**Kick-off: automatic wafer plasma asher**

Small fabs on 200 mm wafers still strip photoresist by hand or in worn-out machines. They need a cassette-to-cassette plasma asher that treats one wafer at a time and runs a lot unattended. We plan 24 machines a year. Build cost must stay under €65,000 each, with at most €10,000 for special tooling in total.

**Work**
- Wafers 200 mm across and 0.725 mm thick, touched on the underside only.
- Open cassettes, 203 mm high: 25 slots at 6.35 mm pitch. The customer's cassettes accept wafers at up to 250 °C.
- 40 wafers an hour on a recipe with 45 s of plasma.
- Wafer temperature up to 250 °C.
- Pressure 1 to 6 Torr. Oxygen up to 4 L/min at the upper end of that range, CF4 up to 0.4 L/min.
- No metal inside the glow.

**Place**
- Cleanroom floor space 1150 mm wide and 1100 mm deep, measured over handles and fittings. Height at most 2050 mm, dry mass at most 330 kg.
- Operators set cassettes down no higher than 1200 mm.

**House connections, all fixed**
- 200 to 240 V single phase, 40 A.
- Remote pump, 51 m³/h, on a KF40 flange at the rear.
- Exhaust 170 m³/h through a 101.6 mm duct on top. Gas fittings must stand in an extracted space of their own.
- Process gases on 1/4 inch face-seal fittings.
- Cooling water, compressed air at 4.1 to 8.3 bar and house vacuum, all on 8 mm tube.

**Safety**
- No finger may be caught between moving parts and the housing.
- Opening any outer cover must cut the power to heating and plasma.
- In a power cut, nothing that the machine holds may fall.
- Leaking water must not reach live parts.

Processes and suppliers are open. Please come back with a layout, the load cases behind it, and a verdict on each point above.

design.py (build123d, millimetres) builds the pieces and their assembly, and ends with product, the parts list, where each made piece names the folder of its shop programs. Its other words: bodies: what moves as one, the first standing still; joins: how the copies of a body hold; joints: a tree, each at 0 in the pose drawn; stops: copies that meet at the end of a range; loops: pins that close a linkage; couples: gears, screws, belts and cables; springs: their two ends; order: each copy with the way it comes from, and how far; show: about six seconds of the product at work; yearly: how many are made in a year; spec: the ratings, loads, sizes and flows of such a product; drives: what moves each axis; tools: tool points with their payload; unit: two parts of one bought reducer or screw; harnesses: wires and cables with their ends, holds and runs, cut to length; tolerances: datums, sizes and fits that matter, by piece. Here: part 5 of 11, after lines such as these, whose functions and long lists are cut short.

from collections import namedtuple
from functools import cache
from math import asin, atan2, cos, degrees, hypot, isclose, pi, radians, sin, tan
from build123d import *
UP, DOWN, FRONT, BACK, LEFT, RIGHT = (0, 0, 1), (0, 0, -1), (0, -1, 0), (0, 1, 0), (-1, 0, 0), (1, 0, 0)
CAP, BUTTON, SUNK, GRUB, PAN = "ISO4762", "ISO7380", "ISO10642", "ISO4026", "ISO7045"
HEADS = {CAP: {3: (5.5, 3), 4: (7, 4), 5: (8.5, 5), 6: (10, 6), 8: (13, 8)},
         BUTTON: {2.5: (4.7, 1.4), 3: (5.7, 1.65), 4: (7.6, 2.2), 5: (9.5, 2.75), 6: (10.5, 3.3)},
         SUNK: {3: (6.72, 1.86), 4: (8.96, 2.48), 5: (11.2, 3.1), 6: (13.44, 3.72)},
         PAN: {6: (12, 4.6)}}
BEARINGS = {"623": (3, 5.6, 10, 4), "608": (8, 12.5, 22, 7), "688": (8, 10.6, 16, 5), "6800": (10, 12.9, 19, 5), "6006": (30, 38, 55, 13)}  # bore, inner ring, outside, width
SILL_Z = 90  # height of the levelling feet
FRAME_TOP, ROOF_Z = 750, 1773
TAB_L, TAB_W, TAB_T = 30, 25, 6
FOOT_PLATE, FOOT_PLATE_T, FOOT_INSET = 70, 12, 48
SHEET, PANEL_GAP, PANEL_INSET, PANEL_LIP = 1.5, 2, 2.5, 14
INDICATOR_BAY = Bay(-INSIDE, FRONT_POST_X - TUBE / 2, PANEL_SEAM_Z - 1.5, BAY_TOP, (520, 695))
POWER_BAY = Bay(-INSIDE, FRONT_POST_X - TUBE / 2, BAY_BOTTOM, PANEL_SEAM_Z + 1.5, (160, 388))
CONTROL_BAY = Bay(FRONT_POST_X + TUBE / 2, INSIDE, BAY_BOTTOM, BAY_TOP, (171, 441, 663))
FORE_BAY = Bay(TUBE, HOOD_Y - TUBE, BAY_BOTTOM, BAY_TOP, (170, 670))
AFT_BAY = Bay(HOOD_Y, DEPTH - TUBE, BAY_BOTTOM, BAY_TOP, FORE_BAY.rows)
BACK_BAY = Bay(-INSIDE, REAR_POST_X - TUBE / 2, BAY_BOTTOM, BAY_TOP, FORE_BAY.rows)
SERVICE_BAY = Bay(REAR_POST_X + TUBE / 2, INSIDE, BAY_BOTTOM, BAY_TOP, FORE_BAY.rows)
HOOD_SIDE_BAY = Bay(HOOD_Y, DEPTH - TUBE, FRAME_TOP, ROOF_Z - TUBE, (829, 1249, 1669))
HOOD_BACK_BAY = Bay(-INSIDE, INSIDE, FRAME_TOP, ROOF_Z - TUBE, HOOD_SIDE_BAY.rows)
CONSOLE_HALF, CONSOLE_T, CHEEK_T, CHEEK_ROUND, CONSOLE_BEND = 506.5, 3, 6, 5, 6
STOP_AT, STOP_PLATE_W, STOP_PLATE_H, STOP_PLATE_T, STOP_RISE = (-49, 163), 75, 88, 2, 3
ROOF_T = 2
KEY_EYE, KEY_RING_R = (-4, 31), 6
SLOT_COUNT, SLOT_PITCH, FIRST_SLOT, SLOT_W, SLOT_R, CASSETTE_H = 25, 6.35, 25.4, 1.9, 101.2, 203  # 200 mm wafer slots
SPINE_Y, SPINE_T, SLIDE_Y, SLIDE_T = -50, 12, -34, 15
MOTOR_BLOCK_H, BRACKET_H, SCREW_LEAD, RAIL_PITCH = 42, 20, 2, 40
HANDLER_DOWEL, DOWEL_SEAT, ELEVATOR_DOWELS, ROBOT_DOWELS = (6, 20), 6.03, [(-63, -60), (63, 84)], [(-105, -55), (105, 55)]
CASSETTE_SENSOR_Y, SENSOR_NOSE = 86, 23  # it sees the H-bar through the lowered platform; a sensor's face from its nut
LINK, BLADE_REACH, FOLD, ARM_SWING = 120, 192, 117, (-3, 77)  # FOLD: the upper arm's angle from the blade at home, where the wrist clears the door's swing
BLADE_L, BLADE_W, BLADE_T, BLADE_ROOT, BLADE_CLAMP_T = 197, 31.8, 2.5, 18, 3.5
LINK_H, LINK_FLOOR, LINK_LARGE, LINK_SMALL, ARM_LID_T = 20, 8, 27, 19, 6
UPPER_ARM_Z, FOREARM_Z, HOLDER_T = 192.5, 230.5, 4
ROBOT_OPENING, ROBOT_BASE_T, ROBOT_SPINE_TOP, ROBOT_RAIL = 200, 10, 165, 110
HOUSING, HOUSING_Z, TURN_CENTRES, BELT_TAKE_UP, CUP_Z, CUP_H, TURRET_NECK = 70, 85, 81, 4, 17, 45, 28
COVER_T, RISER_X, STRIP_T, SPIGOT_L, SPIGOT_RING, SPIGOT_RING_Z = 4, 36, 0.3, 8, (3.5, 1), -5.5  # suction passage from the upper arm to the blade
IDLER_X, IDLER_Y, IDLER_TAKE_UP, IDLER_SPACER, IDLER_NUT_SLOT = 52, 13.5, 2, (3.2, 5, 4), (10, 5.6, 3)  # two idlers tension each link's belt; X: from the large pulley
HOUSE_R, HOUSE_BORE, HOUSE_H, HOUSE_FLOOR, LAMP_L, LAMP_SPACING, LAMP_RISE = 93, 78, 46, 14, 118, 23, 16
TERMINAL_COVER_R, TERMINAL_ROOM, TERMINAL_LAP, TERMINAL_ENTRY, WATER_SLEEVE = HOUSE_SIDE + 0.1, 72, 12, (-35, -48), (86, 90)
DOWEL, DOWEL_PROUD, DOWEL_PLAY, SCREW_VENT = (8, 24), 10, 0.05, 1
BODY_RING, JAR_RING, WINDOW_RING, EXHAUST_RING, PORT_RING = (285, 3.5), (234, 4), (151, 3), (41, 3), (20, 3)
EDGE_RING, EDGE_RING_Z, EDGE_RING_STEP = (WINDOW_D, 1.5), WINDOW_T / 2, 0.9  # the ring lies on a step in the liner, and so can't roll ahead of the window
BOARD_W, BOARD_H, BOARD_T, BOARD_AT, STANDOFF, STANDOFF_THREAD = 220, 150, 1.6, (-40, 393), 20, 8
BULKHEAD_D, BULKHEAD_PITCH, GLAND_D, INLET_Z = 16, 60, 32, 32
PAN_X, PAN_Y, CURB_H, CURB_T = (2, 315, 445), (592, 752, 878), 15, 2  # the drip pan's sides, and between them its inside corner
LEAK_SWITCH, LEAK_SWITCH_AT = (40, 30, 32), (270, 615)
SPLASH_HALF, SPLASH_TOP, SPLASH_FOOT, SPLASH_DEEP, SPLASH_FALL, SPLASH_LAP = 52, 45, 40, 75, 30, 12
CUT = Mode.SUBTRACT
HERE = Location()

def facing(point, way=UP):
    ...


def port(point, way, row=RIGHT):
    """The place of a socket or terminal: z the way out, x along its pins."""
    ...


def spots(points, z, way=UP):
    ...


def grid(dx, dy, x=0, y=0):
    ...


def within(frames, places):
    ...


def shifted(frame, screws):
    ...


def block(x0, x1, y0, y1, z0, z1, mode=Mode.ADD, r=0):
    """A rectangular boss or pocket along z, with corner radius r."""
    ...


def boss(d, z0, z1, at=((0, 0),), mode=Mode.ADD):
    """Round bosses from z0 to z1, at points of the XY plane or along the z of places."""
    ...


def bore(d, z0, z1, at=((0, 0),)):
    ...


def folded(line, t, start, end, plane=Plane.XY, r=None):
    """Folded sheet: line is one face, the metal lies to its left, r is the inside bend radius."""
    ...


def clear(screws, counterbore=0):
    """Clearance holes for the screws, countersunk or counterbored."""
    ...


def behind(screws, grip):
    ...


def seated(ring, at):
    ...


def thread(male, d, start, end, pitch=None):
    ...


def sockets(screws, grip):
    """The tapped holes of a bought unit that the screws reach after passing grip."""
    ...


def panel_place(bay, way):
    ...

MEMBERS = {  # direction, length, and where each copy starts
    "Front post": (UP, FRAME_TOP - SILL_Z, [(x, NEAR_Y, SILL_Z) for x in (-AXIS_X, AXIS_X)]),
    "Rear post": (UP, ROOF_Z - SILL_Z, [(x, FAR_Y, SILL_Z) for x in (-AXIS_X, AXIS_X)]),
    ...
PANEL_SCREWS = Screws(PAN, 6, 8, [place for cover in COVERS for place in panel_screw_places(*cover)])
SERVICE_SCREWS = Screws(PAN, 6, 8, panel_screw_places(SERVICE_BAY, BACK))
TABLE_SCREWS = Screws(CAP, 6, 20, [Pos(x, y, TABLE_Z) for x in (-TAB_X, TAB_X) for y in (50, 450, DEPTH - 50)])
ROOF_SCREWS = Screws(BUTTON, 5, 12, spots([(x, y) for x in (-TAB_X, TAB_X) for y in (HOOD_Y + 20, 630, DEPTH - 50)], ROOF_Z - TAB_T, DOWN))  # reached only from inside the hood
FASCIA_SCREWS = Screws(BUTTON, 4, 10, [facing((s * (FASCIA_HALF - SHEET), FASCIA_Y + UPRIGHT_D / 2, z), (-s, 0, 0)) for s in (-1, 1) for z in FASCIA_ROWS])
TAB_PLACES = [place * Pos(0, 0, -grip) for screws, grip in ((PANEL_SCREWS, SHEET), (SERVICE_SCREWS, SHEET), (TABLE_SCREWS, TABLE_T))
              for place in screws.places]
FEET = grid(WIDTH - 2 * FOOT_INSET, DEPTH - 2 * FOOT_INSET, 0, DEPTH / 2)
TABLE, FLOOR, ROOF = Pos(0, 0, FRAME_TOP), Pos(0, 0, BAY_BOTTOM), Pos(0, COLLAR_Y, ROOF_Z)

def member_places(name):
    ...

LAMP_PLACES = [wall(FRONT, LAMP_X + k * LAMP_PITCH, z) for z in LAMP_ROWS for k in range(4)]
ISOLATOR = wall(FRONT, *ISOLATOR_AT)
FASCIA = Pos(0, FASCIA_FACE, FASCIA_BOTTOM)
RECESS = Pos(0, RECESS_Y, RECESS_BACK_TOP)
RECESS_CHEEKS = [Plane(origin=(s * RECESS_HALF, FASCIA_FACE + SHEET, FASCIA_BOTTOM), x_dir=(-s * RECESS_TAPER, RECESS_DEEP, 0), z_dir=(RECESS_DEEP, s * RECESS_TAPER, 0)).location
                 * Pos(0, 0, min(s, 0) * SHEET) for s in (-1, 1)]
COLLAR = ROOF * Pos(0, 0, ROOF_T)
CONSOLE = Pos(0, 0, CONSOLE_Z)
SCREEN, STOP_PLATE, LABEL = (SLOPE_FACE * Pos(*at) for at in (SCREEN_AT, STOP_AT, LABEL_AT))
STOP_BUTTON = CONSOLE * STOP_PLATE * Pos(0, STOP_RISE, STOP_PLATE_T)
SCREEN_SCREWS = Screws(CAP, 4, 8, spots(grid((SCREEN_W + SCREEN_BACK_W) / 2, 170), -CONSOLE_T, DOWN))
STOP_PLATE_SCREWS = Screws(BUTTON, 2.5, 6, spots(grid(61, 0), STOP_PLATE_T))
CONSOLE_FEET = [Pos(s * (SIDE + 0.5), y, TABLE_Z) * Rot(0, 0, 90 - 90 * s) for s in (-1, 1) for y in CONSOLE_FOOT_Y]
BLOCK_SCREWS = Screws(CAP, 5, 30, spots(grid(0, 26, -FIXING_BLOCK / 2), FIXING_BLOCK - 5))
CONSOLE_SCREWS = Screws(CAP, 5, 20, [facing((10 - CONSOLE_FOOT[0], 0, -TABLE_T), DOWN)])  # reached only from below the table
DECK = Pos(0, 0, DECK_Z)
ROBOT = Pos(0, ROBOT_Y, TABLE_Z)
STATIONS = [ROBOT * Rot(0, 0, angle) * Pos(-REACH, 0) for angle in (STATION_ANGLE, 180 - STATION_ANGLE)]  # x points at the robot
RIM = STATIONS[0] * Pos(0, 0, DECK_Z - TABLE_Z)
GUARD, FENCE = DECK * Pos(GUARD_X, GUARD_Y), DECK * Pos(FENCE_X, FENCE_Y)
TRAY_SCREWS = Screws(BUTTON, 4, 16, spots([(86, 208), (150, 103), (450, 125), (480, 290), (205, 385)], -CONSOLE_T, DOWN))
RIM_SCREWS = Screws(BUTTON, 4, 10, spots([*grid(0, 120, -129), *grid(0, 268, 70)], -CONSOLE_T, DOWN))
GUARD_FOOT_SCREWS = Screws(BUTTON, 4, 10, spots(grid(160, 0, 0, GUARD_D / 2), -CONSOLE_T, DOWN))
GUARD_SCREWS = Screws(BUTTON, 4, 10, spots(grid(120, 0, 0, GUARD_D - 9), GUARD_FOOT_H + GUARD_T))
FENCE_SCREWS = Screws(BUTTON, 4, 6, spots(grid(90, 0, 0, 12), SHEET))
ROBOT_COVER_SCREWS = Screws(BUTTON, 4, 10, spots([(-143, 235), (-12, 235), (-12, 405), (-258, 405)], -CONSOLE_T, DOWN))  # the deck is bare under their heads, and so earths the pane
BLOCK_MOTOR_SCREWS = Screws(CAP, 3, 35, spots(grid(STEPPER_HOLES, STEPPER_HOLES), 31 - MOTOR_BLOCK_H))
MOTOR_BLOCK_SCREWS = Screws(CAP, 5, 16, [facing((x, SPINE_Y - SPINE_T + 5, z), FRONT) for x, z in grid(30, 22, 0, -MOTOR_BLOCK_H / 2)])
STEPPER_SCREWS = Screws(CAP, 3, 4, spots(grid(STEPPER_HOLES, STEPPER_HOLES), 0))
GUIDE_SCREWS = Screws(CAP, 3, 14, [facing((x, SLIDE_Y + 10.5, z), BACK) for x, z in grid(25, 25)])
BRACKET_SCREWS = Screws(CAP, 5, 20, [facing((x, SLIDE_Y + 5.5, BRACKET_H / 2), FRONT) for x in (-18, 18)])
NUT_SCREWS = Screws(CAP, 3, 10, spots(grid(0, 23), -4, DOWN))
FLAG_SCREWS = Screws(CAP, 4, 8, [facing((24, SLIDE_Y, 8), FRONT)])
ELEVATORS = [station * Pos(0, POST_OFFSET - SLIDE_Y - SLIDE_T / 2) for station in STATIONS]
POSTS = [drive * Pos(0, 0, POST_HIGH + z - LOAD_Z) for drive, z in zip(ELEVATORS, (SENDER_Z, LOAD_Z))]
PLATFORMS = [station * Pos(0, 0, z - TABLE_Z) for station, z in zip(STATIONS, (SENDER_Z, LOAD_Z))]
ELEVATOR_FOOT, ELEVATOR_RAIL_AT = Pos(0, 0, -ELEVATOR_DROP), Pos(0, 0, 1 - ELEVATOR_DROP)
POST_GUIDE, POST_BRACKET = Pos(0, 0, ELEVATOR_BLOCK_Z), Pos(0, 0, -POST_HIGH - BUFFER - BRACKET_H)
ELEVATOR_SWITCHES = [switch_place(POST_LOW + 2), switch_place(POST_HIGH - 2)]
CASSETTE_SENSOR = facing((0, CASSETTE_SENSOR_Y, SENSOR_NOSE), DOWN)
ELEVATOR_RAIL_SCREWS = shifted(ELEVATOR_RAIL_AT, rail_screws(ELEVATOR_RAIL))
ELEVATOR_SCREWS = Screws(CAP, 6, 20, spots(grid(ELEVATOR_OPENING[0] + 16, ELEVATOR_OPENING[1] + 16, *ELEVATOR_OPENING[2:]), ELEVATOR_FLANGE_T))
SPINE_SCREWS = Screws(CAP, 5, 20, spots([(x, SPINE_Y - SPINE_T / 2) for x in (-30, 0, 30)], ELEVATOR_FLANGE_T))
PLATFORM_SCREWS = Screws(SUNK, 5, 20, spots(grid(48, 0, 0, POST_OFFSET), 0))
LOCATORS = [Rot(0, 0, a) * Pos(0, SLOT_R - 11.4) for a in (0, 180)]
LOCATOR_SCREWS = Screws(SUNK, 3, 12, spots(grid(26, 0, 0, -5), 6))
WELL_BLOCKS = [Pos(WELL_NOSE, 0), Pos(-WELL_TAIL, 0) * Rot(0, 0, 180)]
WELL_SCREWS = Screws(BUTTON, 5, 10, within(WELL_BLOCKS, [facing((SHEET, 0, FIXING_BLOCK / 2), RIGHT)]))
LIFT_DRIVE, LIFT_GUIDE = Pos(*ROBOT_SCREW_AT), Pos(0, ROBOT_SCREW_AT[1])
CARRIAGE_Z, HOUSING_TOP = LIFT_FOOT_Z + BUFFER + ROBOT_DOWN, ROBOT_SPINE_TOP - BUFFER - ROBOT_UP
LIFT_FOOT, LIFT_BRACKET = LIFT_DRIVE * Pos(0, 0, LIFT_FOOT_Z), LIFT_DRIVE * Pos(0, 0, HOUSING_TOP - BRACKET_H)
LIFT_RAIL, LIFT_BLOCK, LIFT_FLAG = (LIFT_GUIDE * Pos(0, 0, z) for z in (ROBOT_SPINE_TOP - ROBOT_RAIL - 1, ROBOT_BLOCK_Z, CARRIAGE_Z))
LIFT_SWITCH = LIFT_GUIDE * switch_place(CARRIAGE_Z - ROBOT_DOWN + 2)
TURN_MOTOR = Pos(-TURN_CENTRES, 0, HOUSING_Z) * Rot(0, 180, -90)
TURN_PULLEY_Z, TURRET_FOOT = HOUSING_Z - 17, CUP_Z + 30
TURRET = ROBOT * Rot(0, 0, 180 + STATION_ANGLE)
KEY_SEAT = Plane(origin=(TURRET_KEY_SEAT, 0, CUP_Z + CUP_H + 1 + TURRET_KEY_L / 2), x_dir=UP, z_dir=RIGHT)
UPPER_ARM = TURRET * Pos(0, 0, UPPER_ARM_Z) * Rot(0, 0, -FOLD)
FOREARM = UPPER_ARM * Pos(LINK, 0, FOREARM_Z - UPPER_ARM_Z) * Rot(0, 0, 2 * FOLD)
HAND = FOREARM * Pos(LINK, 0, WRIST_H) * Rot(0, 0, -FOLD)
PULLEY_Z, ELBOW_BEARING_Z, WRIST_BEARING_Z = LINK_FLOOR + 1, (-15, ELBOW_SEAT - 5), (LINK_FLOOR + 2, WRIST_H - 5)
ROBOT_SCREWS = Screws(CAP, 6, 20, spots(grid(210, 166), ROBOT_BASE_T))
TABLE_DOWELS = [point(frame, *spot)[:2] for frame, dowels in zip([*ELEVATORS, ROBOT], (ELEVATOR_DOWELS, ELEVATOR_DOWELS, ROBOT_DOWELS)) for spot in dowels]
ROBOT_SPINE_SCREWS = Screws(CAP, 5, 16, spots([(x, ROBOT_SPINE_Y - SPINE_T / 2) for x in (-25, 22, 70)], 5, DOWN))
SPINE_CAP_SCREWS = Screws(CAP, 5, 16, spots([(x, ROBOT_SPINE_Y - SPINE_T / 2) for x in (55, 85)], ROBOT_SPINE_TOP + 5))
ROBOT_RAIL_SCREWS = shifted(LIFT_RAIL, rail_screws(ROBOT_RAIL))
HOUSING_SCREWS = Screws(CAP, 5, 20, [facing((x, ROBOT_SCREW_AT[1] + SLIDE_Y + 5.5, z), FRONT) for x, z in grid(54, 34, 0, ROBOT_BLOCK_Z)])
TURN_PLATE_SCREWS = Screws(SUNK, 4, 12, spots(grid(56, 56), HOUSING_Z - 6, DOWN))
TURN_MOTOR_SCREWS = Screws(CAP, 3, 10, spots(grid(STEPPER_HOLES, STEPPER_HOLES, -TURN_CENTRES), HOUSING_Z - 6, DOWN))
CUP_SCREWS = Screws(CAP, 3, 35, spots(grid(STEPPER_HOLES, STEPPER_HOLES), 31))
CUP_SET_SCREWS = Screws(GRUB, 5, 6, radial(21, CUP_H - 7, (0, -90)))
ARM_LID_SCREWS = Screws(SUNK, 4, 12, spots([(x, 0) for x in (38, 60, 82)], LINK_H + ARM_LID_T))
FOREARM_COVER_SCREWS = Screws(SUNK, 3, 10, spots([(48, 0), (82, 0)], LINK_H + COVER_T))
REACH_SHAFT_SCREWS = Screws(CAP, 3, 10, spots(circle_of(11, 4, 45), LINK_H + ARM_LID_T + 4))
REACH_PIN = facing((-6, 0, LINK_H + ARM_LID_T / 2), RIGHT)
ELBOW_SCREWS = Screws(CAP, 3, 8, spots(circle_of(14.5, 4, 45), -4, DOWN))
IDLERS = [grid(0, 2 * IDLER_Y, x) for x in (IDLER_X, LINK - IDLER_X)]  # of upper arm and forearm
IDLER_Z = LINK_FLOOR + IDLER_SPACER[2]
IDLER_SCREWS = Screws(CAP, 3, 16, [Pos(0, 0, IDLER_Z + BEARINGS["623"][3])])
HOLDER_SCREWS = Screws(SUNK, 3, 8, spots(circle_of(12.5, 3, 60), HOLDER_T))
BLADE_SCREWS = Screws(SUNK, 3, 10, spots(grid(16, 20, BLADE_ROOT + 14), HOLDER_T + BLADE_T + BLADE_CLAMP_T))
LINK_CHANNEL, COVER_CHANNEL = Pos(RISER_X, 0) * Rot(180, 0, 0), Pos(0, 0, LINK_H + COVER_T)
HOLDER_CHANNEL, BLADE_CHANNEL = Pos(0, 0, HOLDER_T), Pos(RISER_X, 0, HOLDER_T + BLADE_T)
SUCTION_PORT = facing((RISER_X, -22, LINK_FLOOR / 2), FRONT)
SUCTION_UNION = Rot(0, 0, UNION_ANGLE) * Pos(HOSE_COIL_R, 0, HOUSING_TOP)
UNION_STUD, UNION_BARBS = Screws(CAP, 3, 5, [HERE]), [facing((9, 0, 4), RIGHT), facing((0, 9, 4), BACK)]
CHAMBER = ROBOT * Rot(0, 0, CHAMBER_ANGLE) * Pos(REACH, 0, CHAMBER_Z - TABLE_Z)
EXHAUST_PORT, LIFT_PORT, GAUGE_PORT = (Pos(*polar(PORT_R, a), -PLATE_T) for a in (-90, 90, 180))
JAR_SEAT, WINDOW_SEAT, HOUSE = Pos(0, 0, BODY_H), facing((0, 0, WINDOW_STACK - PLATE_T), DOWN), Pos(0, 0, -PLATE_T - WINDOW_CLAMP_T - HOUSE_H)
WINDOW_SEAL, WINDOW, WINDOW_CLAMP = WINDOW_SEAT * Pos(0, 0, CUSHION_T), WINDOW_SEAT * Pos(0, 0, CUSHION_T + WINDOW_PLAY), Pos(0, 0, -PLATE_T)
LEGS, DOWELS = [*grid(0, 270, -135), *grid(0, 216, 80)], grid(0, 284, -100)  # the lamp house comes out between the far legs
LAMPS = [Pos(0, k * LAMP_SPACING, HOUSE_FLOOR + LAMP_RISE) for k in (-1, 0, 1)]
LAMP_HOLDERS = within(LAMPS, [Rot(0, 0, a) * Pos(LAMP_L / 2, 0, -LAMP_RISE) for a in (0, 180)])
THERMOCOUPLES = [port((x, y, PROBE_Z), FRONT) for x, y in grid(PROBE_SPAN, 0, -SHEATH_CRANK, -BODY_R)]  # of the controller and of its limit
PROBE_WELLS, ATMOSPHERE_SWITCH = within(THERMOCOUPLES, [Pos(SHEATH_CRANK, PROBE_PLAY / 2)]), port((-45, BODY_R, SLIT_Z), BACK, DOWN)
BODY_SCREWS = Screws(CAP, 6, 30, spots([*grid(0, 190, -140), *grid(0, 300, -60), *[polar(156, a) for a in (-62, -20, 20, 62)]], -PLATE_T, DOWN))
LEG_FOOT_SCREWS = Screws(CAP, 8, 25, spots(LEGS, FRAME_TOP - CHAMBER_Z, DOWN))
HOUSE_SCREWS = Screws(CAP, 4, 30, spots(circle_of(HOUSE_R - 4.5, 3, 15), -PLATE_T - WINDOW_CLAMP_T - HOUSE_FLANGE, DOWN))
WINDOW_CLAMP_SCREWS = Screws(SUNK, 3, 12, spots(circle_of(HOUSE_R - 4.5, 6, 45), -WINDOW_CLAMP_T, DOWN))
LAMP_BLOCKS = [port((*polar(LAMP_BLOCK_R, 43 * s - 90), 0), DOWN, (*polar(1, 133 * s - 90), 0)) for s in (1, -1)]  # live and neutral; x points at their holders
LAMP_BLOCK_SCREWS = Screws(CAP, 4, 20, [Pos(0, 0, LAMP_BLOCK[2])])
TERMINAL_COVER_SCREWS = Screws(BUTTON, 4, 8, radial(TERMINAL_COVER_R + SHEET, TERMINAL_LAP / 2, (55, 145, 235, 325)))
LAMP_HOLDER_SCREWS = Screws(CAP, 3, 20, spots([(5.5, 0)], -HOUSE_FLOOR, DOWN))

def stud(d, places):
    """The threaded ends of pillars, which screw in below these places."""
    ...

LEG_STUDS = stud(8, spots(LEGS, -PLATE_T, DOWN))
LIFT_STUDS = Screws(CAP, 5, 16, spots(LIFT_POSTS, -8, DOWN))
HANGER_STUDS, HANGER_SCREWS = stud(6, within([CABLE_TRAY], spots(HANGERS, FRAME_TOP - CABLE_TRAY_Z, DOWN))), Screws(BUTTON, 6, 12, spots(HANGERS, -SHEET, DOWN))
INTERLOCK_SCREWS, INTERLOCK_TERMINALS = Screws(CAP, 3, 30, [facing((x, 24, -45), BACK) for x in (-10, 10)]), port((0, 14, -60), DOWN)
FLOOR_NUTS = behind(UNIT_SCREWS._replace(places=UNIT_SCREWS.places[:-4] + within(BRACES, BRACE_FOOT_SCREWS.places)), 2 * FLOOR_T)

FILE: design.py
@cache
def make_drip_curb():
    """It and the rear curb, seal welded to the floor, make one pan under all water joints and hoses."""
    (left, _, right), (front, step, rear) = PAN_X, PAN_Y
    with BuildPart() as curb:
        folded([(left, step - CURB_T), (left, front), (right, front), (right, rear - CURB_T)], CURB_T, 0, CURB_H)
    return curb.part


@cache
def make_rear_drip_curb():
    (left, corner, right), (_, step, rear) = PAN_X, PAN_Y
    with BuildPart() as curb:
        folded([(right, rear), (corner, rear), (corner, step), (left, step)], CURB_T, 0, CURB_H)
    return curb.part


@cache
def make_splash_guard():
    """Its apron leads what leaks at the water's inlet and outlet into the pan; its wing stands between them and the mains inlet."""
    with BuildPart() as guard:
        folded([(SPLASH_LAP - SPLASH_FOOT, 0), (-SPLASH_FOOT, 0), (-SPLASH_FOOT - SPLASH_FALL, -SPLASH_DEEP)], SHEET, -SPLASH_HALF, SPLASH_HALF + SPLASH_LAP, Plane.YZ)
        folded([(SPLASH_HALF, -SPLASH_DEEP), (SPLASH_HALF, 0), (-SPLASH_HALF, 0)], SHEET, -SPLASH_TOP, SPLASH_FOOT - SPLASH_LAP - 2 * SHEET, Plane.XZ)
        block(-SPLASH_HALF, SPLASH_HALF - 4 * SHEET, SPLASH_LAP - SPLASH_FOOT, 0, -SHEET, 0)
        bore(BULKHEAD_D + 0.5, -SHEET, 0, grid(BULKHEAD_PITCH, 0))
    return guard.part


@cache
def make_leak_switch():
    w, d, h = LEAK_SWITCH
    with BuildPart() as switch:
        block(-w / 2, w / 2, -d / 2, d / 2, 0, h, r=3)
        block(-6, 6, -d / 2, d / 2, 0, 1, CUT)
    return switch.part


@cache
def make_cover_interlock():  # the shut panel takes half of its overtravel
    with BuildPart() as switch:
        block(-15, 15, 0, 24, -60, -26)
        boss(8, -26, -SHEET, [(0, 15)])
        clear(INTERLOCK_SCREWS)
    return switch.part


# Parts list: each piece with the places of its copies and the body that carries them

PIECES, AT, LOTS, BODIES, JOINS = {}, {}, {}, {"frame": []}, []
STAINLESS = "stainless steel 304", "brushed stainless steel"
TURNED = "stainless steel 303", "stainless steel"
VACUUM_STEEL = "stainless steel 316L", "polished stainless steel"
GALVANISED = "galvanised steel DX51D", "zinc steel"
PAINTED = "steel DC01", "#c6c0b4 paint"
PAINTED_ALLOY = "aluminium 5052-H32", "#c6c0b4 paint"
ALLOY = "aluminium 6061-T6", "anodised aluminium"
BLACK_ALLOY = "aluminium 6061-T6", "black anodised"
ALLOY_SHEET = "aluminium 5052-H32", "aluminium"
BLACK_SHEET = "aluminium 5052-H32", "black anodised"
QUARTZ = "quartz glass", "clear"
LAMINATE = "G10 laminate", "#b9c48a plastic"
COPPER = "copper", "copper"
PTFE = "PTFE", "white plastic"
REFLECTOR = "aluminium 6061-T6", "polished aluminium"
CIRCUIT = "FR4", "green plastic"
RUBBER = {"material": "rubber EPDM", "finish": "black rubber"}
COMMON_SCREWS = {CAP: ("cap", "M3x10", "M3x12", "M3x35", "M4x8", "M4x16", "M4x30", "M4x35", "M5x16", "M5x20", "M6x20", "M6x25"),  # one stock item each, fitted in several units
                 BUTTON: ("button", "M4x6", "M4x8", "M4x10", "M5x8", "M5x10", "M6x12"), SUNK: ("countersunk", "M3x10", "M3x12", "M4x12")}


def copies(*names):
    return [copy for name in names for copy in LOTS[name]]


def share(name, k, parts):
    """The k-th of so many equal shares of a piece's copies."""
    size = len(LOTS[name]) // parts
    return copies(name)[k * size:(k + 1) * size]


def listed(name, entry, places, body, piece=None):
    """piece: the common name of a part that is fitted in several lots."""
    piece = piece or name
    earlier = AT.get(piece, [])
    PIECES[piece], AT[piece] = entry, earlier + (places if isinstance(places, list) else [places])
    LOTS[name] = [f"{piece}-{k + 1}" for k in range(len(earlier), len(AT[piece]))]
    carriers = [body] if isinstance(body, str) else body
    for k, carrier in enumerate(carriers):
        BODIES.setdefault(carrier, []).extend(share(name, k, len(carriers)))


def made(name, stuff, places, body=(), piece=None, **more):
    listed(name, {"folder": (piece or name).lower().replace(" ", "_"), "material": stuff[0], "finish": stuff[1], **more}, places, body, piece)


def bought(name, what, places, body=(), piece=None, **more):
    listed(name, {"bought": what, **more}, places, body, piece)


def screwed(name, screws, frames=(HERE,), body=(), piece=None):
    size, (kind, *common) = f"M{screws.d}x{screws.length}", COMMON_SCREWS.get(screws.head, [None])
    bought(name, f"{screws.head} {size}", within(frames, screws.places), body, f"{size} {kind} screw" if size in common else piece, finish="stainless steel")


def vented(name, screws, frames, body=()):
    bought(name, f"vented countersunk socket screw M{screws.d}x{screws.length}, 316", within(frames, screws.places), body, finish="stainless steel",
           threads=[thread(True, screws.d, (0, 0, -HEADS[screws.head][screws.d][1]), (0, 0, -screws.length))])


def clinched(name, screws, grip, sheets, frames=(HERE,)):
    """Clinch nuts for the screws; sheets: the copy that each is pressed into."""
    bought(name, f"CLINCH M{screws.d}", within(frames, behind(screws, grip)), piece=f"M{screws.d} clinch nut")
    JOINS.extend([nut, sheet, "press"] for nut, sheet in zip(copies(name), sheets))  # clinched: the sheet flows into the nut's undercut


def sealed(name, ring, grooves, body=()):
    bought(name, f"ORING {ring[0]}x{ring[1]}", [seated(ring, at) for at in grooves], body, material="rubber FKM", finish="black rubber")


def bearing(name, size, places, inner, outer):  # its rings are transition fits, set with retaining compound, and are joined as pressed
    bought(f"{name} inner", f"BEARING {size}", places, inner)
    bought(f"{name} outer", f"BEARING {size}", places, outer)


def join(how, name, other):
    """Joins each copy of a piece to the copy of the other that has the same share."""
    ones, others = copies(name), copies(other)
    JOINS.extend([one, others[k * len(others) // len(ones)], how] for k, one in enumerate(ones))


def male(screws):
    return [thread(True, screws.d, (0, 0, 0), (0, 0, -screws.length))]


def stood_off(name, studs, board, high, piece=None):
    bought(name, f"hexagon standoff M3 x {high}, male and female", within([board], studs.places), piece=piece, finish="nickel", grams=high / 5,
           threads=[*male(studs), thread(False, studs.d, (0, 0, high), (0, 0, max(2, high - STANDOFF_THREAD)))])


def nearest_member(spot, but=None):
    """The frame tube whose axis passes nearest to a point, and how near."""
    def gap(way, length, start):
        offset = Vector(spot) - Vector(start)
        return (offset - Vector(way) * min(max(offset.dot(Vector(way)), 0), length)).length
    return min((gap(way, length, start), f"{name}-{k + 1}") for name, (way, length, starts) in MEMBERS.items() for k, start in enumerate(starts) if f"{name}-{k + 1}" != but)


def frame_welds():
    seams = [[f"Tab-{k + 1}", nearest_member(place.position)[1]] for k, place in enumerate(TAB_PLACES)]
    seams += [[f"Roof tab-{k + 1}", nearest_member(place.position)[1]] for k, place in enumerate(ROOF_SCREWS.places)]
    seams += [["Foot plate-1", "Front post-1"], ["Foot plate-2", "Rear post-1"], ["Foot plate-3", "Front post-2"], ["Foot plate-4", "Rear post-2"]]
    seams += [["Floor-1", rail] for rail in copies("Side rail")[::2]]
    for name in ("Side rail", "Cross rail", "Middle post", "Upright", "Roof rail", "Header"):
        way, length, starts = MEMBERS[name]
        for copy, start in zip(copies(name), starts):
            seams += [[copy, nearest_member(Vector(start) + Vector(way) * end, copy)[1]] for end in ((0,) if name == "Upright" else (0, length))]
    return [[*seam, "weld"] for seam in seams]


# Frame, TIG welded
made("Side rail", STAINLESS, member_places("Side rail"))
made("Front post", STAINLESS, member_places("Front post"))
made("Rear post", STAINLESS, member_places("Rear post"))
made("Cross rail", STAINLESS, member_places("Cross rail"))
made("Middle post", STAINLESS, member_places("Middle post"))
made("Roof rail", STAINLESS, member_places("Roof rail"))
made("Upright", STAINLESS, member_places("Upright"))
made("Header", STAINLESS, member_places("Header"))
made("Tab", STAINLESS, TAB_PLACES)
made("Roof tab", STAINLESS, ROOF_SCREWS.places)
made("Foot plate", STAINLESS, [Pos(x, y, SILL_Z - FOOT_PLATE_T) * Rot(0, 0, a) for (x, y), a in zip(FEET, (0, -90, 90, 180))],
     threads=[thread(False, 16, (0, 0, 0), (0, 0, FOOT_PLATE_T))])
bought("Levelling foot", "levelling foot M16x80, base 80 with two anchor holes, stainless", spots(FEET, 0), finish="stainless steel", grams=420, threads=[thread(True, 16, (0, 0, 100), (0, 0, 32))])
bought("Foot nut", "ISO4035 M16", spots(FEET, SILL_Z - FOOT_PLATE_T - 8), finish="stainless steel")
made("Table", ("aluminium tooling plate", "aluminium"), TABLE, threads=sockets(shifted(TABLE.inverse(), HANGER_STUDS), 0))
screwed("Table screw", TABLE_SCREWS)
bought("Handler dowel", "dowel pin ISO 8734, {} m6 x {}, stainless".format(*HANDLER_DOWEL), spots(TABLE_DOWELS, FRAME_TOP), finish="stainless steel")
join("press", "Handler dowel", "Table")
made("Floor", STAINLESS, FLOOR)
bought("Floor nut", "hexagon weld nut DIN 929 M5", FLOOR_NUTS, material="stainless steel 304", finish="stainless steel", threads=[thread(False, 5, (0, 0, 0), (0, 0, 4))])
JOINS += [["Floor-1", nut, "weld"] for nut in copies("Floor nut")]
JOINS += frame_welds()

# Panels and hood
made("Indicator panel", PAINTED, panel_place(INDICATOR_BAY, FRONT))
made("Power panel", PAINTED, panel_place(POWER_BAY, FRONT))
made("Control panel", PAINTED, panel_place(CONTROL_BAY, FRONT))
made("Fore side panel", PAINTED, [panel_place(FORE_BAY, way) for way in (LEFT, RIGHT)])
made("Aft side panel", PAINTED, [panel_place(AFT_BAY, way) for way in (LEFT, RIGHT)])
made("Back panel", PAINTED, panel_place(BACK_BAY, BACK))
made("Service panel", PAINTED, panel_place(SERVICE_BAY, BACK))
made("Hood side panel", STAINLESS, [panel_place(HOOD_SIDE_BAY, way) for way in (LEFT, RIGHT)])
made("Hood back panel", STAINLESS, panel_place(HOOD_BACK_BAY, BACK))
screwed("Panel screw", PANEL_SCREWS)
screwed("Service panel screw", SERVICE_SCREWS, piece="Panel screw")
made("Fascia", STAINLESS, FASCIA)
made("Recess", STAINLESS, RECESS)
made("Recess cheek", STAINLESS, RECESS_CHEEKS)
screwed("Fascia screw", FASCIA_SCREWS)
bought("Fascia nut", "rivet nut M4, flat head, stainless", within(FASCIA_SCREWS.places, [Pos(0, 0, -SHEET)]), material="stainless steel 304", finish="stainless steel", threads=[thread(False, 4, (0, 0, -4), (0, 0, -9))])

join("crimp", "Fascia nut", "Upright")  # the bulge behind the wall isn't drawn
made("Roof", STAINLESS, ROOF)
screwed("Roof screw", ROOF_SCREWS)
listed("Roof nut", PIECES["Floor nut"], behind(ROOF_SCREWS, TAB_T + ROOF_T), (), "Floor nut")
join("weld", "Roof nut", "Roof")
made("Exhaust collar", STAINLESS, COLLAR)
join("weld", "Recess", "Fascia")
join("weld", "Recess cheek", "Fascia")
join("weld", "Recess cheek", "Recess")
join("weld", "Exhaust collar", "Roof")

# Console and panel controls
SCREEN_UNIT = "panel-mount touchscreen monitor, 14 inch, 24 V 18 W"
STOP_UNIT = "emergency stop operator, 22 mm, latching, twist to release"
LAMP_UNIT = "pilot lamp, 22 mm, square bezel, LED 24 V 0.5 W"
BUTTON_UNIT = "push button switch, 22 mm, square bezel, spring return, 24 V 2 A"
PANEL_STOP_UNIT = "emergency stop operator, 22 mm, square bezel, latching, twist to release"
KEY_UNIT = "key switch with key, 22 mm, square bezel, detents at off and enable, spring return from reset, two contacts, 24 V 2 A"
HANDLE_UNIT = "door-coupling isolator handle with shaft, 22 mm, two detent positions"
NECK = [thread(True, 22, (0, 0, 0), (0, 0, -18), 1)]
NECK_SEAT = [thread(False, 22, (0, 0, 0), (0, 0, -22), 1)]
made("Console", PAINTED_ALLOY, CONSOLE)
made("Left cheek", PAINTED_ALLOY, CONSOLE * Pos(CHEEK_T - CONSOLE_HALF, 0))
made("Right cheek", PAINTED_ALLOY, CONSOLE * Pos(CONSOLE_HALF - CHEEK_T, 0))
made("Console foot", PAINTED_ALLOY, CONSOLE_FEET)
screwed("Console screw", CONSOLE_SCREWS, CONSOLE_FEET)
bought("Touchscreen", SCREEN_UNIT, CONSOLE * SCREEN, finish="black plastic", grams=2100, threads=sockets(SCREEN_SCREWS, CONSOLE_T))
bought("Touchscreen glass", SCREEN_UNIT, CONSOLE * SCREEN, finish="#1b232c plastic", grams=280)
screwed("Touchscreen screw", SCREEN_SCREWS, [CONSOLE * SCREEN])
made("Stop plate", ("aluminium 5052-H32", "#e6e2e2 paint"), CONSOLE * STOP_PLATE)
screwed("Stop plate screw", STOP_PLATE_SCREWS, [CONSOLE * STOP_PLATE])
made("Warning plate", ("aluminium 5052-H32", "#e6e2e2 paint"), CONSOLE * LABEL)
bought("Emergency stop", STOP_UNIT, STOP_BUTTON, finish="stainless steel", grams=60, threads=NECK)
bought("Emergency stop button", STOP_UNIT, STOP_BUTTON, "emergency button", finish="#b02a22 plastic", grams=25)
bought("Emergency contact block", "switch block, two positive-opening NC contacts, 24 V 3 A", [STOP_BUTTON * Pos(0, 0, -STOP_PLATE_T - CONSOLE_T), LAMP_PLACES[6] * Pos(0, 0, -SHEET)], finish="black plastic", grams=40, threads=NECK_SEAT)
bought("Pilot lamp", LAMP_UNIT, LAMP_PLACES[:5], finish="chrome", grams=30, threads=NECK)
bought("Green lens", LAMP_UNIT, LAMP_PLACES[:4], finish="#0c9a5c plastic", grams=3)
bought("Red lens", LAMP_UNIT, LAMP_PLACES[4], finish="#b3140f plastic", grams=3)
bought("Push button", BUTTON_UNIT, LAMP_PLACES[5], finish="chrome", grams=35, threads=NECK)
bought("Push button cap", BUTTON_UNIT, LAMP_PLACES[5], "stop button", finish="#b3140f plastic", grams=3)
bought("Panel stop", PANEL_STOP_UNIT, LAMP_PLACES[6], finish="chrome", grams=35, threads=NECK)
bought("Panel stop button", PANEL_STOP_UNIT, LAMP_PLACES[6], "abort button", finish="#b3140f plastic", grams=3)
bought("Key switch", KEY_UNIT, LAMP_PLACES[7], finish="chrome", grams=50, threads=NECK)
bought("Key barrel", KEY_UNIT, LAMP_PLACES[7], "key", finish="black plastic", grams=10)
bought("Key blade", KEY_UNIT, LAMP_PLACES[7], "key", finish="nickel", grams=7)
bought("Key ring", "split key ring 13.5, wire 1.5", LAMP_PLACES[7] * Pos(0, KEY_EYE[0] - 1.7 - KEY_RING_R, KEY_EYE[1]), "key", finish="nickel")
bought("Spare key", "spare key for the key switch", AT["Key ring"][0] * Pos(0, -KEY_RING_R - 1.7) * Rot(-90, 0, 0) * Pos(0, -KEY_EYE[0], -KEY_EYE[1]), "key", finish="nickel", grams=7)
bought("Switch nut", "fixing nut M22x1 for 22 mm panel controls", within([*LAMP_PLACES[:6], LAMP_PLACES[7], ISOLATOR], [Pos(0, 0, -SHEET - 6)]), finish="black plastic", grams=3, threads=[thread(False, 22, (0, 0, 6), (0, 0, 0), 1)])
bought("Isolator plate", HANDLE_UNIT, ISOLATOR, finish="#4a4846 plastic", grams=30, threads=NECK)
bought("Isolator handle", HANDLE_UNIT, ISOLATOR, "isolator handle", finish="black plastic", grams=20)
join("weld", "Left cheek", "Console")
join("weld", "Right cheek", "Console")
JOINS += [[foot, cheek, "weld"] for foot, cheek in zip(copies("Console foot"), copies("Left cheek") * 2 + copies("Right cheek") * 2)]
join("glue", "Warning plate", "Console")
join("glue", "Touchscreen glass", "Touchscreen")
join("linked", "Key ring", "Key blade")
join("linked", "Key ring", "Spare key")

# Deck
made("Tray base", BLACK_SHEET, DECK)
made("Wafer tray", BLACK_ALLOY, DECK)
screwed("Tray screw", TRAY_SCREWS, [DECK])
made("Well rim", BLACK_ALLOY, RIM)
screwed("Rim screw", RIM_SCREWS, [RIM])
made("Guard foot", BLACK_ALLOY, GUARD)
screwed("Guard foot screw", GUARD_FOOT_SCREWS, [GUARD])
made("Cassette guard", BLACK_SHEET, GUARD)
screwed("Guard screw", GUARD_SCREWS, [GUARD])
made("Robot fence", STAINLESS, FENCE)
screwed("Fence screw", FENCE_SCREWS, [FENCE])
made("Robot cover", ("PC ESD", "smoked clear plastic"), DECK)
screwed("Robot cover screw", ROBOT_COVER_SCREWS, [DECK])

# Screw drives: copy 1 is the sender's, 2 the receiver's, 3 the robot's. All screws of the drives and the robot are set with thread lock.
CARS, SLIDES = ["sender", "receiver"], ["sender", "receiver", "robot carriage"]
SPINDLES = ["sender screw", "receiver screw", "robot screw"]
DRIVE_FEET = [*within(ELEVATORS, [ELEVATOR_FOOT]), ROBOT * LIFT_FOOT]
DRIVE_HEADS = [*ELEVATORS, ROBOT * LIFT_DRIVE * Pos(0, 0, ROBOT_SPINE_TOP)]
DRIVE_MOTORS = [foot * Pos(0, 0, -MOTOR_BLOCK_H) * Rot(0, 0, turn) for foot, turn in zip(DRIVE_FEET, (0, 0, 180))]
GUIDES, BRACKETS = [*within(POSTS, [POST_GUIDE]), ROBOT * LIFT_BLOCK], [*within(POSTS, [POST_BRACKET]), ROBOT * LIFT_BRACKET]
GUIDE_UNIT = "miniature profile rail size 15 with long block, stainless"
SCREW_UNIT = "lead screw Tr10x2 with flanged anti-backlash nut, ends machined"
STEPPER_UNIT = "stepper motor NEMA 17 with battery-free multi-turn absolute encoder, 24 V 1.7 A, 0.45 N m"  # it counts 1800 turns without power, so no axis needs homing
STEPPER_THREADS, SENSOR_THREADS = sockets(STEPPER_SCREWS, 0), [thread(True, 8, (0, 0, SENSOR_NOSE), (0, 0, 0), 1)]
made("Motor block", BLACK_ALLOY, DRIVE_FEET)
screwed("Motor block screw", MOTOR_BLOCK_SCREWS, DRIVE_FEET)
bought("Screw motor", STEPPER_UNIT, DRIVE_MOTORS, finish="black paint", grams=430, threads=STEPPER_THREADS)
bought("Screw motor shaft", STEPPER_UNIT, DRIVE_MOTORS, SPINDLES, finish="steel", grams=8)
screwed("Screw motor screw", BLOCK_MOTOR_SCREWS, DRIVE_FEET)
bought("Screw coupling", "clamp coupling 19 x 25, bores 5 and 8", within(DRIVE_MOTORS, [Pos(0, 0, 6)]), SPINDLES, finish="aluminium", grams=15)
bearing("Foot bearing", "608", within(DRIVE_FEET, [Pos(0, 0, -7)]), SPINDLES, ())
bearing("Head bearing", "608", DRIVE_HEADS, SPINDLES, ())
bought("Elevator lead screw", SCREW_UNIT, DRIVE_FEET[:2], SPINDLES[:2], finish="stainless steel", grams=170)
bought("Robot lead screw", SCREW_UNIT, DRIVE_FEET[2], SPINDLES[2], finish="stainless steel", grams=70)
bought("Lead nut", SCREW_UNIT, BRACKETS, SLIDES, finish="bronze", grams=40)
screwed("Lead nut screw", NUT_SCREWS, BRACKETS, SLIDES)
made("Nut bracket", BLACK_ALLOY, BRACKETS, SLIDES)
screwed("Nut bracket screw", BRACKET_SCREWS, BRACKETS, SLIDES)
bought("Elevator rail", GUIDE_UNIT, within(ELEVATORS, [ELEVATOR_RAIL_AT]), finish="stainless steel", grams=300)
bought("Robot rail", GUIDE_UNIT, ROBOT * LIFT_RAIL, finish="stainless steel", grams=117)
bought("Guide block", GUIDE_UNIT, GUIDES, SLIDES, finish="stainless steel", grams=92, threads=sockets(GUIDE_SCREWS, 10.5))
screwed("Guide screw", GUIDE_SCREWS, GUIDES, SLIDES)
screwed("Flag screw", FLAG_SCREWS, [*POSTS, ROBOT * LIFT_FLAG], SLIDES)
bought("Limit switch", "two-wire inductive proximity switch M8, range 2, 24 V, with lock nut", [*within(ELEVATORS, ELEVATOR_SWITCHES), ROBOT * LIFT_SWITCH], finish="nickel", grams=14, threads=SENSOR_THREADS)
bought("Lower buffer", "FOOT 10x3", within(DRIVE_FEET, [facing((0, SLIDE_Y + SLIDE_T / 2, 0), DOWN)]), piece="Buffer")
bought("Upper buffer", "FOOT 10x3", within(DRIVE_HEADS, [Pos(18, 0)]), piece="Buffer")
for k, (spindle, head) in enumerate(zip(copies("Elevator lead screw", "Robot lead screw"), ("Elevator flange-1", "Elevator flange-2", "Spine cap-1")), 1):
    JOINS += [[f"Foot bearing inner-{k}", spindle, "press"], [f"Head bearing inner-{k}", spindle, "press"], [f"Screw coupling-{k}", spindle, "clamp"],
              [f"Head bearing outer-{k}", head, "press"], [copies("Upper buffer")[k - 1], head, "glue"]]
join("press", "Foot bearing outer", "Motor block")
join("clamp", "Screw coupling", "Screw motor shaft")
join("glue", "Lower buffer", "Motor block")

# Elevators
WAFER_UNIT = "silicon wafer 200 x 0.725"
made("Elevator flange", BLACK_ALLOY, ELEVATORS)
screwed("Elevator screw", ELEVATOR_SCREWS, ELEVATORS)
bought("Cassette sensor", "diffuse photoelectric sensor M8x1, range 80, 24 V, with lock nut", within(ELEVATORS, [CASSETTE_SENSOR]), finish="nickel", grams=14, threads=SENSOR_THREADS)
made("Elevator spine", BLACK_ALLOY, ELEVATORS)
screwed("Spine screw", SPINE_SCREWS, ELEVATORS)
screwed("Elevator rail screw", ELEVATOR_RAIL_SCREWS, ELEVATORS)
made("Elevator post", BLACK_ALLOY, POSTS, CARS)
made("Platform", BLACK_ALLOY, PLATFORMS, CARS)
screwed("Platform screw", PLATFORM_SCREWS, PLATFORMS, CARS)
made("Cassette locator", BLACK_ALLOY, within(PLATFORMS, LOCATORS), CARS)
screwed("Locator screw", LOCATOR_SCREWS, AT["Cassette locator"], CARS)
made("Well wall", STAINLESS, STATIONS)
made("Well gate", STAINLESS, STATIONS)
made("Well block", ALLOY, within(STATIONS, WELL_BLOCKS), piece="Fixing block")
screwed("Well block screw", BLOCK_SCREWS, within(STATIONS, WELL_BLOCKS), piece="Fixing block screw")
screwed("Well screw", WELL_SCREWS, STATIONS)
join("weld", "Well gate", "Well wall")
# The emptied sender is the next lot's receiver and takes wafers at up to 250 C, so all cassettes are carbon-filled PEEK
bought("Cassette", "open high-temperature wafer cassette, 200 mm, 25 slots", PLATFORMS[0], "sender", material="PEEK ESD", finish="black plastic", grams=720, prop=True)
bought("Wafer", WAFER_UNIT, [PLATFORMS[0] * Pos(0, 0, FIRST_SLOT - SLOT_W / 2 + k * SLOT_PITCH) for k in range(1, SLOT_COUNT)], "sender", finish="#3d4250 plastic", grams=53, prop=True)
bought("Carried wafer", WAFER_UNIT, HAND * Pos(BLADE_REACH, 0, HOLDER_T + BLADE_T), "hand", finish="#3d4250 plastic", grams=53, prop=True)
JOINS += [["Cassette-1", "Platform-1", "rests"], ["Carried wafer-1", "Blade-1", "rests"]]  # the blade also holds its wafer by suction
join("rests", "Wafer", "Cassette")

# Robot
GEARED_UNIT = "stepper gear motor NEMA 17 with battery-free multi-turn absolute encoder, planetary 10:1, 24 V 1.7 A, 3 N m"
made("Robot base", BLACK_ALLOY, ROBOT)
screwed("Robot screw", ROBOT_SCREWS, [ROBOT])
made("Robot spine", BLACK_ALLOY, ROBOT)
screwed("Robot spine screw", ROBOT_SPINE_SCREWS, [ROBOT])
screwed("Robot rail screw", ROBOT_RAIL_SCREWS, [ROBOT])
made("Spine cap", BLACK_ALLOY, ROBOT)
screwed("Spine cap screw", SPINE_CAP_SCREWS, [ROBOT])
made("Robot carriage", BLACK_ALLOY, ROBOT, "robot carriage")
made("Turret housing", BLACK_ALLOY, ROBOT, "robot carriage")
screwed("Housing screw", HOUSING_SCREWS, [ROBOT], "robot carriage")
bearing("Turret bearing", "6006", [ROBOT * Pos(0, 0, z) for z in (HOUSING_Z, HOUSING_TOP - BEARINGS["6006"][3])], "turret", "robot carriage")
made("Turret spacer", ALLOY, ROBOT * Pos(0, 0, HOUSING_Z + BEARINGS["6006"][3]), "robot carriage")
made("Turn motor plate", BLACK_ALLOY, ROBOT, "robot carriage")
screwed("Turn plate screw", TURN_PLATE_SCREWS, [ROBOT], "robot carriage")
bought("Turn motor", STEPPER_UNIT, ROBOT * TURN_MOTOR, "robot carriage", finish="black paint", grams=430, threads=STEPPER_THREADS)
bought("Turn motor shaft", STEPPER_UNIT, ROBOT * TURN_MOTOR, "turn pinion", finish="steel", grams=8)
screwed("Turn motor screw", TURN_MOTOR_SCREWS, [ROBOT], "robot carriage")
bought("Turn motor pulley", "timing pulley GT2, 20 teeth, clamp hub, bore 5", ROBOT * Pos(-TURN_CENTRES, 0, TURN_PULLEY_Z), "turn pinion", finish="aluminium", grams=7)
bought("Turret pulley", "timing pulley GT2, 100 teeth, bore 30 H7 with keyway", TURRET * Pos(0, 0, TURN_PULLEY_Z), "turret", finish="aluminium", grams=85)
bought("Turret key", "parallel key DIN 6885 A 5x5x14", TURRET * KEY_SEAT.location, "turret", finish="steel", grams=3)
bought("Turn belt", "timing belt GT2, 290 x 6", ROBOT * Pos(-TURN_CENTRES, 0, TURN_PULLEY_Z), "robot carriage", material="rubber", finish="black rubber", grams=3)
made("Turret tube", TURNED, TURRET, "turret")
made("Reach motor cup", BLACK_ALLOY, TURRET * Pos(0, 0, CUP_Z), "turret")
screwed("Cup set screw, thread lock", CUP_SET_SCREWS, AT["Reach motor cup"], "turret")
bought("Reach motor", GEARED_UNIT, AT["Reach motor cup"], "turret", finish="black paint", grams=680, threads=STEPPER_THREADS)
bought("Reach motor shaft", GEARED_UNIT, AT["Reach motor cup"], "upper arm", finish="steel", grams=18)
screwed("Reach motor screw", CUP_SCREWS, AT["Reach motor cup"], "turret")
bought("Reach coupling", "clamp coupling 19 x 25, bores 8 and 8", TURRET * Pos(0, 0, CUP_Z + 4), "upper arm", finish="aluminium", grams=14)
bearing("Reach bearing", "6800", [TURRET * Pos(0, 0, z) for z in (TURRET_FOOT, UPPER_ARM_Z + LINK_H - 6)], "upper arm", "turret")
made("Reach shaft", ("hardened shaft steel", "steel"), UPPER_ARM, "upper arm")
made("Reach hub", TURNED, UPPER_ARM, "upper arm")
bought("Reach pin", "slotted spring pin ISO 8752, 3 x 12", UPPER_ARM * REACH_PIN, "upper arm", finish="stainless steel")
screwed("Reach shaft screw", REACH_SHAFT_SCREWS, [UPPER_ARM], "upper arm")
made("Upper arm", BLACK_ALLOY, UPPER_ARM, "upper arm")
made("Upper arm lid", BLACK_ALLOY, UPPER_ARM, "upper arm")
screwed("Arm lid screw", ARM_LID_SCREWS, [UPPER_ARM], "upper arm")
bought("Shoulder pulley", "timing pulley GT2, 60 teeth, one flange, bore 25 H7", UPPER_ARM * Pos(0, 0, PULLEY_Z), "turret", finish="aluminium", grams=16)
bought("Elbow pulley", "timing pulley GT2, 30 teeth, bore 14 H7", UPPER_ARM * Pos(LINK, 0, PULLEY_Z), "forearm", finish="aluminium", grams=4)
bought("Upper arm belt", "timing belt GT2, 332 x 6", UPPER_ARM * Pos(0, 0, PULLEY_Z), "upper arm", material="rubber", finish="black rubber", grams=3)
made("Elbow pin", TURNED, FOREARM, "upper arm")
made("Elbow hub", TURNED, FOREARM, "forearm")
screwed("Elbow screw", ELBOW_SCREWS, [FOREARM], "forearm")
bearing("Elbow bearing", "688", [FOREARM * Pos(0, 0, z) for z in ELBOW_BEARING_Z], "upper arm", "forearm")
made("Elbow spacer", TURNED, FOREARM * Pos(0, 0, ELBOW_BEARING_Z[0] + 5), "forearm")
made("Forearm", BLACK_ALLOY, FOREARM, "forearm")
made("Forearm cover", BLACK_ALLOY, FOREARM, "forearm")
screwed("Forearm cover screw", FOREARM_COVER_SCREWS, [FOREARM], "forearm")
bought("Elbow pin pulley", "timing pulley GT2, 30 teeth, spacer hub, bore 7.97 H7", FOREARM * Pos(0, 0, PULLEY_Z), "upper arm", finish="aluminium", grams=6)
bought("Wrist pulley", "timing pulley GT2, 60 teeth, one flange, bore 25 H7", FOREARM * Pos(LINK, 0, PULLEY_Z), "hand", finish="aluminium", grams=16)
bought("Forearm belt", "timing belt GT2, 332 x 6", FOREARM * Pos(0, 0, PULLEY_Z), "forearm", material="rubber", finish="black rubber", grams=3)
LINKS, IDLER_BODIES = ["upper arm", "forearm"], [f"idler {k}" for k in range(1, 5)]
IDLER_PLACES = [frame * Pos(*spot) for frame, idlers in zip((UPPER_ARM, FOREARM), IDLERS) for spot in idlers]
bought("Idler spacer", "spacer sleeve {} x {} x {}, stainless".format(*IDLER_SPACER), within(IDLER_PLACES, [Pos(0, 0, LINK_FLOOR)]), LINKS, finish="stainless steel")
bearing("Idler bearing", "623", within(IDLER_PLACES, [Pos(0, 0, IDLER_Z)]), LINKS, IDLER_BODIES)
screwed("Idler screw", IDLER_SCREWS, IDLER_PLACES, LINKS)
bought("Idler nut", "ISO4032 M3", within(IDLER_PLACES, [port((0, 0, IDLER_NUT_SLOT[2]), DOWN, BACK)]), LINKS, finish="stainless steel")
made("Wrist pin", TURNED, FOREARM * Pos(LINK, 0), "forearm")
bearing("Wrist bearing", "688", [FOREARM * Pos(LINK, 0, z) for z in WRIST_BEARING_Z], "forearm", "hand")
made("Wrist hub", TURNED, HAND, "hand")
made("Blade holder", BLACK_ALLOY, HAND, "hand")
screwed("Holder screw", HOLDER_SCREWS, [HAND], "hand")
made("Blade", ALLOY, HAND, "hand")
made("Blade clamp", BLACK_ALLOY, HAND, "hand")
screwed("Blade screw", BLADE_SCREWS, [HAND], "hand")
made("Suction spigot", ("phosphor bronze", "bronze"), [FOREARM * Pos(0, 0, LINK_H), HAND], ["forearm", "hand"])
bought("Spigot O-ring", "ORING {}x{}".format(*SPIGOT_RING), within(AT["Suction spigot"], [Pos(0, 0, SPIGOT_RING_Z)]), ["forearm", "hand"], material="rubber FKM", finish="black rubber")
made("Link strip", STAINLESS, within([UPPER_ARM, FOREARM], [LINK_CHANNEL]), ["upper arm", "forearm"])
made("Cover strip", STAINLESS, FOREARM * COVER_CHANNEL, "forearm")
made("Holder strip", STAINLESS, HAND * HOLDER_CHANNEL, "hand")
made("Blade strip", (ALLOY_SHEET[0], ALLOY[1]), HAND * BLADE_CHANNEL, "hand")  # it grows with the blade, which so stays flat under a hot wafer
bought("Suction barb", "barb fitting M3 for hose 4 x 2.5", UPPER_ARM * SUCTION_PORT, "upper arm", finish="nickel", threads=[thread(True, 3, (0, 0, 0), (0, 0, -3))])
bought("Suction union", "barbed elbow union for hose 4 x 2.5, on an M3 stud", ROBOT * SUCTION_UNION, "robot carriage", finish="nickel", threads=male(UNION_STUD))
# The strips are bonded with an epoxy that bears 250 C, as the blade takes the wafer hot
JOINS += [[strip, carrier, "glue"] for strip, carrier in zip(copies("Link strip", "Cover strip", "Holder strip", "Blade strip"), copies("Upper arm", "Forearm", "Forearm cover", "Blade holder", "Blade"))]
JOINS += [[spigot, carrier, "press"] for spigot, carrier in zip(copies("Suction spigot"), copies("Forearm cover", "Blade holder"))]
for pair in (("Turret bearing outer", "Turret housing"), ("Turret bearing inner", "Turret tube"), ("Reach bearing outer", "Turret tube"), ("Reach bearing inner", "Reach shaft"),
             ("Reach hub", "Reach shaft"), ("Reach pin", "Reach shaft"), ("Reach pin", "Reach hub"),
             ("Shoulder pulley", "Turret tube"), ("Elbow pulley", "Elbow hub"), ("Elbow pin", "Upper arm"), ("Elbow bearing outer", "Elbow hub"), ("Elbow bearing inner", "Elbow pin"),
             ("Elbow pin pulley", "Elbow pin"), ("Wrist pulley", "Wrist hub"), ("Wrist pin", "Forearm"), ("Wrist bearing outer", "Wrist hub"), ("Wrist bearing inner", "Wrist pin")):
    join("press", *pair)
for pair in (("Turn motor pulley", "Turn motor shaft"), ("Reach coupling", "Reach motor shaft"), ("Reach coupling", "Reach shaft")):
    join("clamp", *pair)


def at_chamber(*frames):
    return within([CHAMBER], frames)


# Reactor
PLATE_THREADS = sockets(LEG_STUDS, 0) + sockets(shifted(LIFT_PORT, LIFT_STUDS), 8)
made("Chamber plate", ALLOY, CHAMBER, threads=PLATE_THREADS)
made("Chamber leg", ALLOY, at_chamber(*LEG_STUDS.places), threads=male(LEG_STUDS))
screwed("Chamber leg screw", LEG_FOOT_SCREWS, [CHAMBER])
made("Chamber body", ALLOY, CHAMBER, threads=sockets(stud(8, [*THERMOCOUPLES, ATMOSPHERE_SWITCH]), 0))
bought("Chamber dowel", "dowel pin ISO 8734, {} m6 x {}, stainless".format(*DOWEL), at_chamber(*spots(DOWELS, DOWEL_PROUD - DOWEL[1])), finish="stainless steel")
join("press", "Chamber dowel", "Chamber plate")
screwed("Chamber screw", BODY_SCREWS, [CHAMBER])
sealed("Body O-ring", BODY_RING, [CHAMBER])
made("Lamp window", QUARTZ, CHAMBER * WINDOW)
made("Window liner", PTFE, CHAMBER * WINDOW)
made("Window cushion", PTFE, CHAMBER * WINDOW_SEAT)
made("Window clamp", REFLECTOR, CHAMBER * WINDOW_CLAMP)
screwed("Window clamp screw", WINDOW_CLAMP_SCREWS, AT["Window clamp"])
sealed("Window O-ring", WINDOW_RING, at_chamber(WINDOW_SEAL))

bought("Window edge ring", "ORING {}x{}".format(*EDGE_RING), CHAMBER * WINDOW * Pos(0, 0, EDGE_RING_Z), material="rubber FKM", finish="black rubber")  # centres the window
join("press", "Window edge ring", "Window liner")  # squeezed between the liner and the window's edge
made("Lamp house", REFLECTOR, CHAMBER * HOUSE)
screwed("Lamp house screw", HOUSE_SCREWS, [CHAMBER])
bought("Heating lamp", "linear halogen lamp R7s 118 mm, 230 V 1000 W", within([CHAMBER * HOUSE], LAMPS), material="glass", finish="clear", grams=12)
bought("Lamp holder", "ceramic lamp holder R7s with sprung contact, 250 V 8 A", within([CHAMBER * HOUSE], LAMP_HOLDERS), material="steatite", finish="white ceramic", grams=12, threads=sockets(LAMP_HOLDER_SCREWS, HOUSE_FLOOR))
screwed("Lamp holder screw", LAMP_HOLDER_SCREWS, AT["Lamp holder"])
bought("Lamp terminal block", "ceramic terminal block, one pole, four ways, 450 V 24 A", within(AT["Lamp house"], LAMP_BLOCKS), material="steatite", finish="white ceramic", grams=18)
screwed("Lamp terminal screw", LAMP_BLOCK_SCREWS, AT["Lamp terminal block"])
made("Terminal cover", ALLOY_SHEET, CHAMBER * HOUSE)
made("Terminal cover floor", ALLOY_SHEET, CHAMBER * HOUSE * Pos(0, 0, -TERMINAL_ROOM - SHEET))
made("Water sleeve", ("aluminium 6061-T6", "aluminium"), CHAMBER * HOUSE * Pos(0, 0, -TERMINAL_ROOM))
bought("Terminal grommet", "open grommet 16, grip 1.5", AT["Terminal cover floor"][0] * Pos(*TERMINAL_ENTRY), **RUBBER)
screwed("Terminal cover screw", TERMINAL_COVER_SCREWS, AT["Terminal cover"])
join("weld", "Terminal cover floor", "Terminal cover")
join("weld", "Water sleeve", "Terminal cover floor")
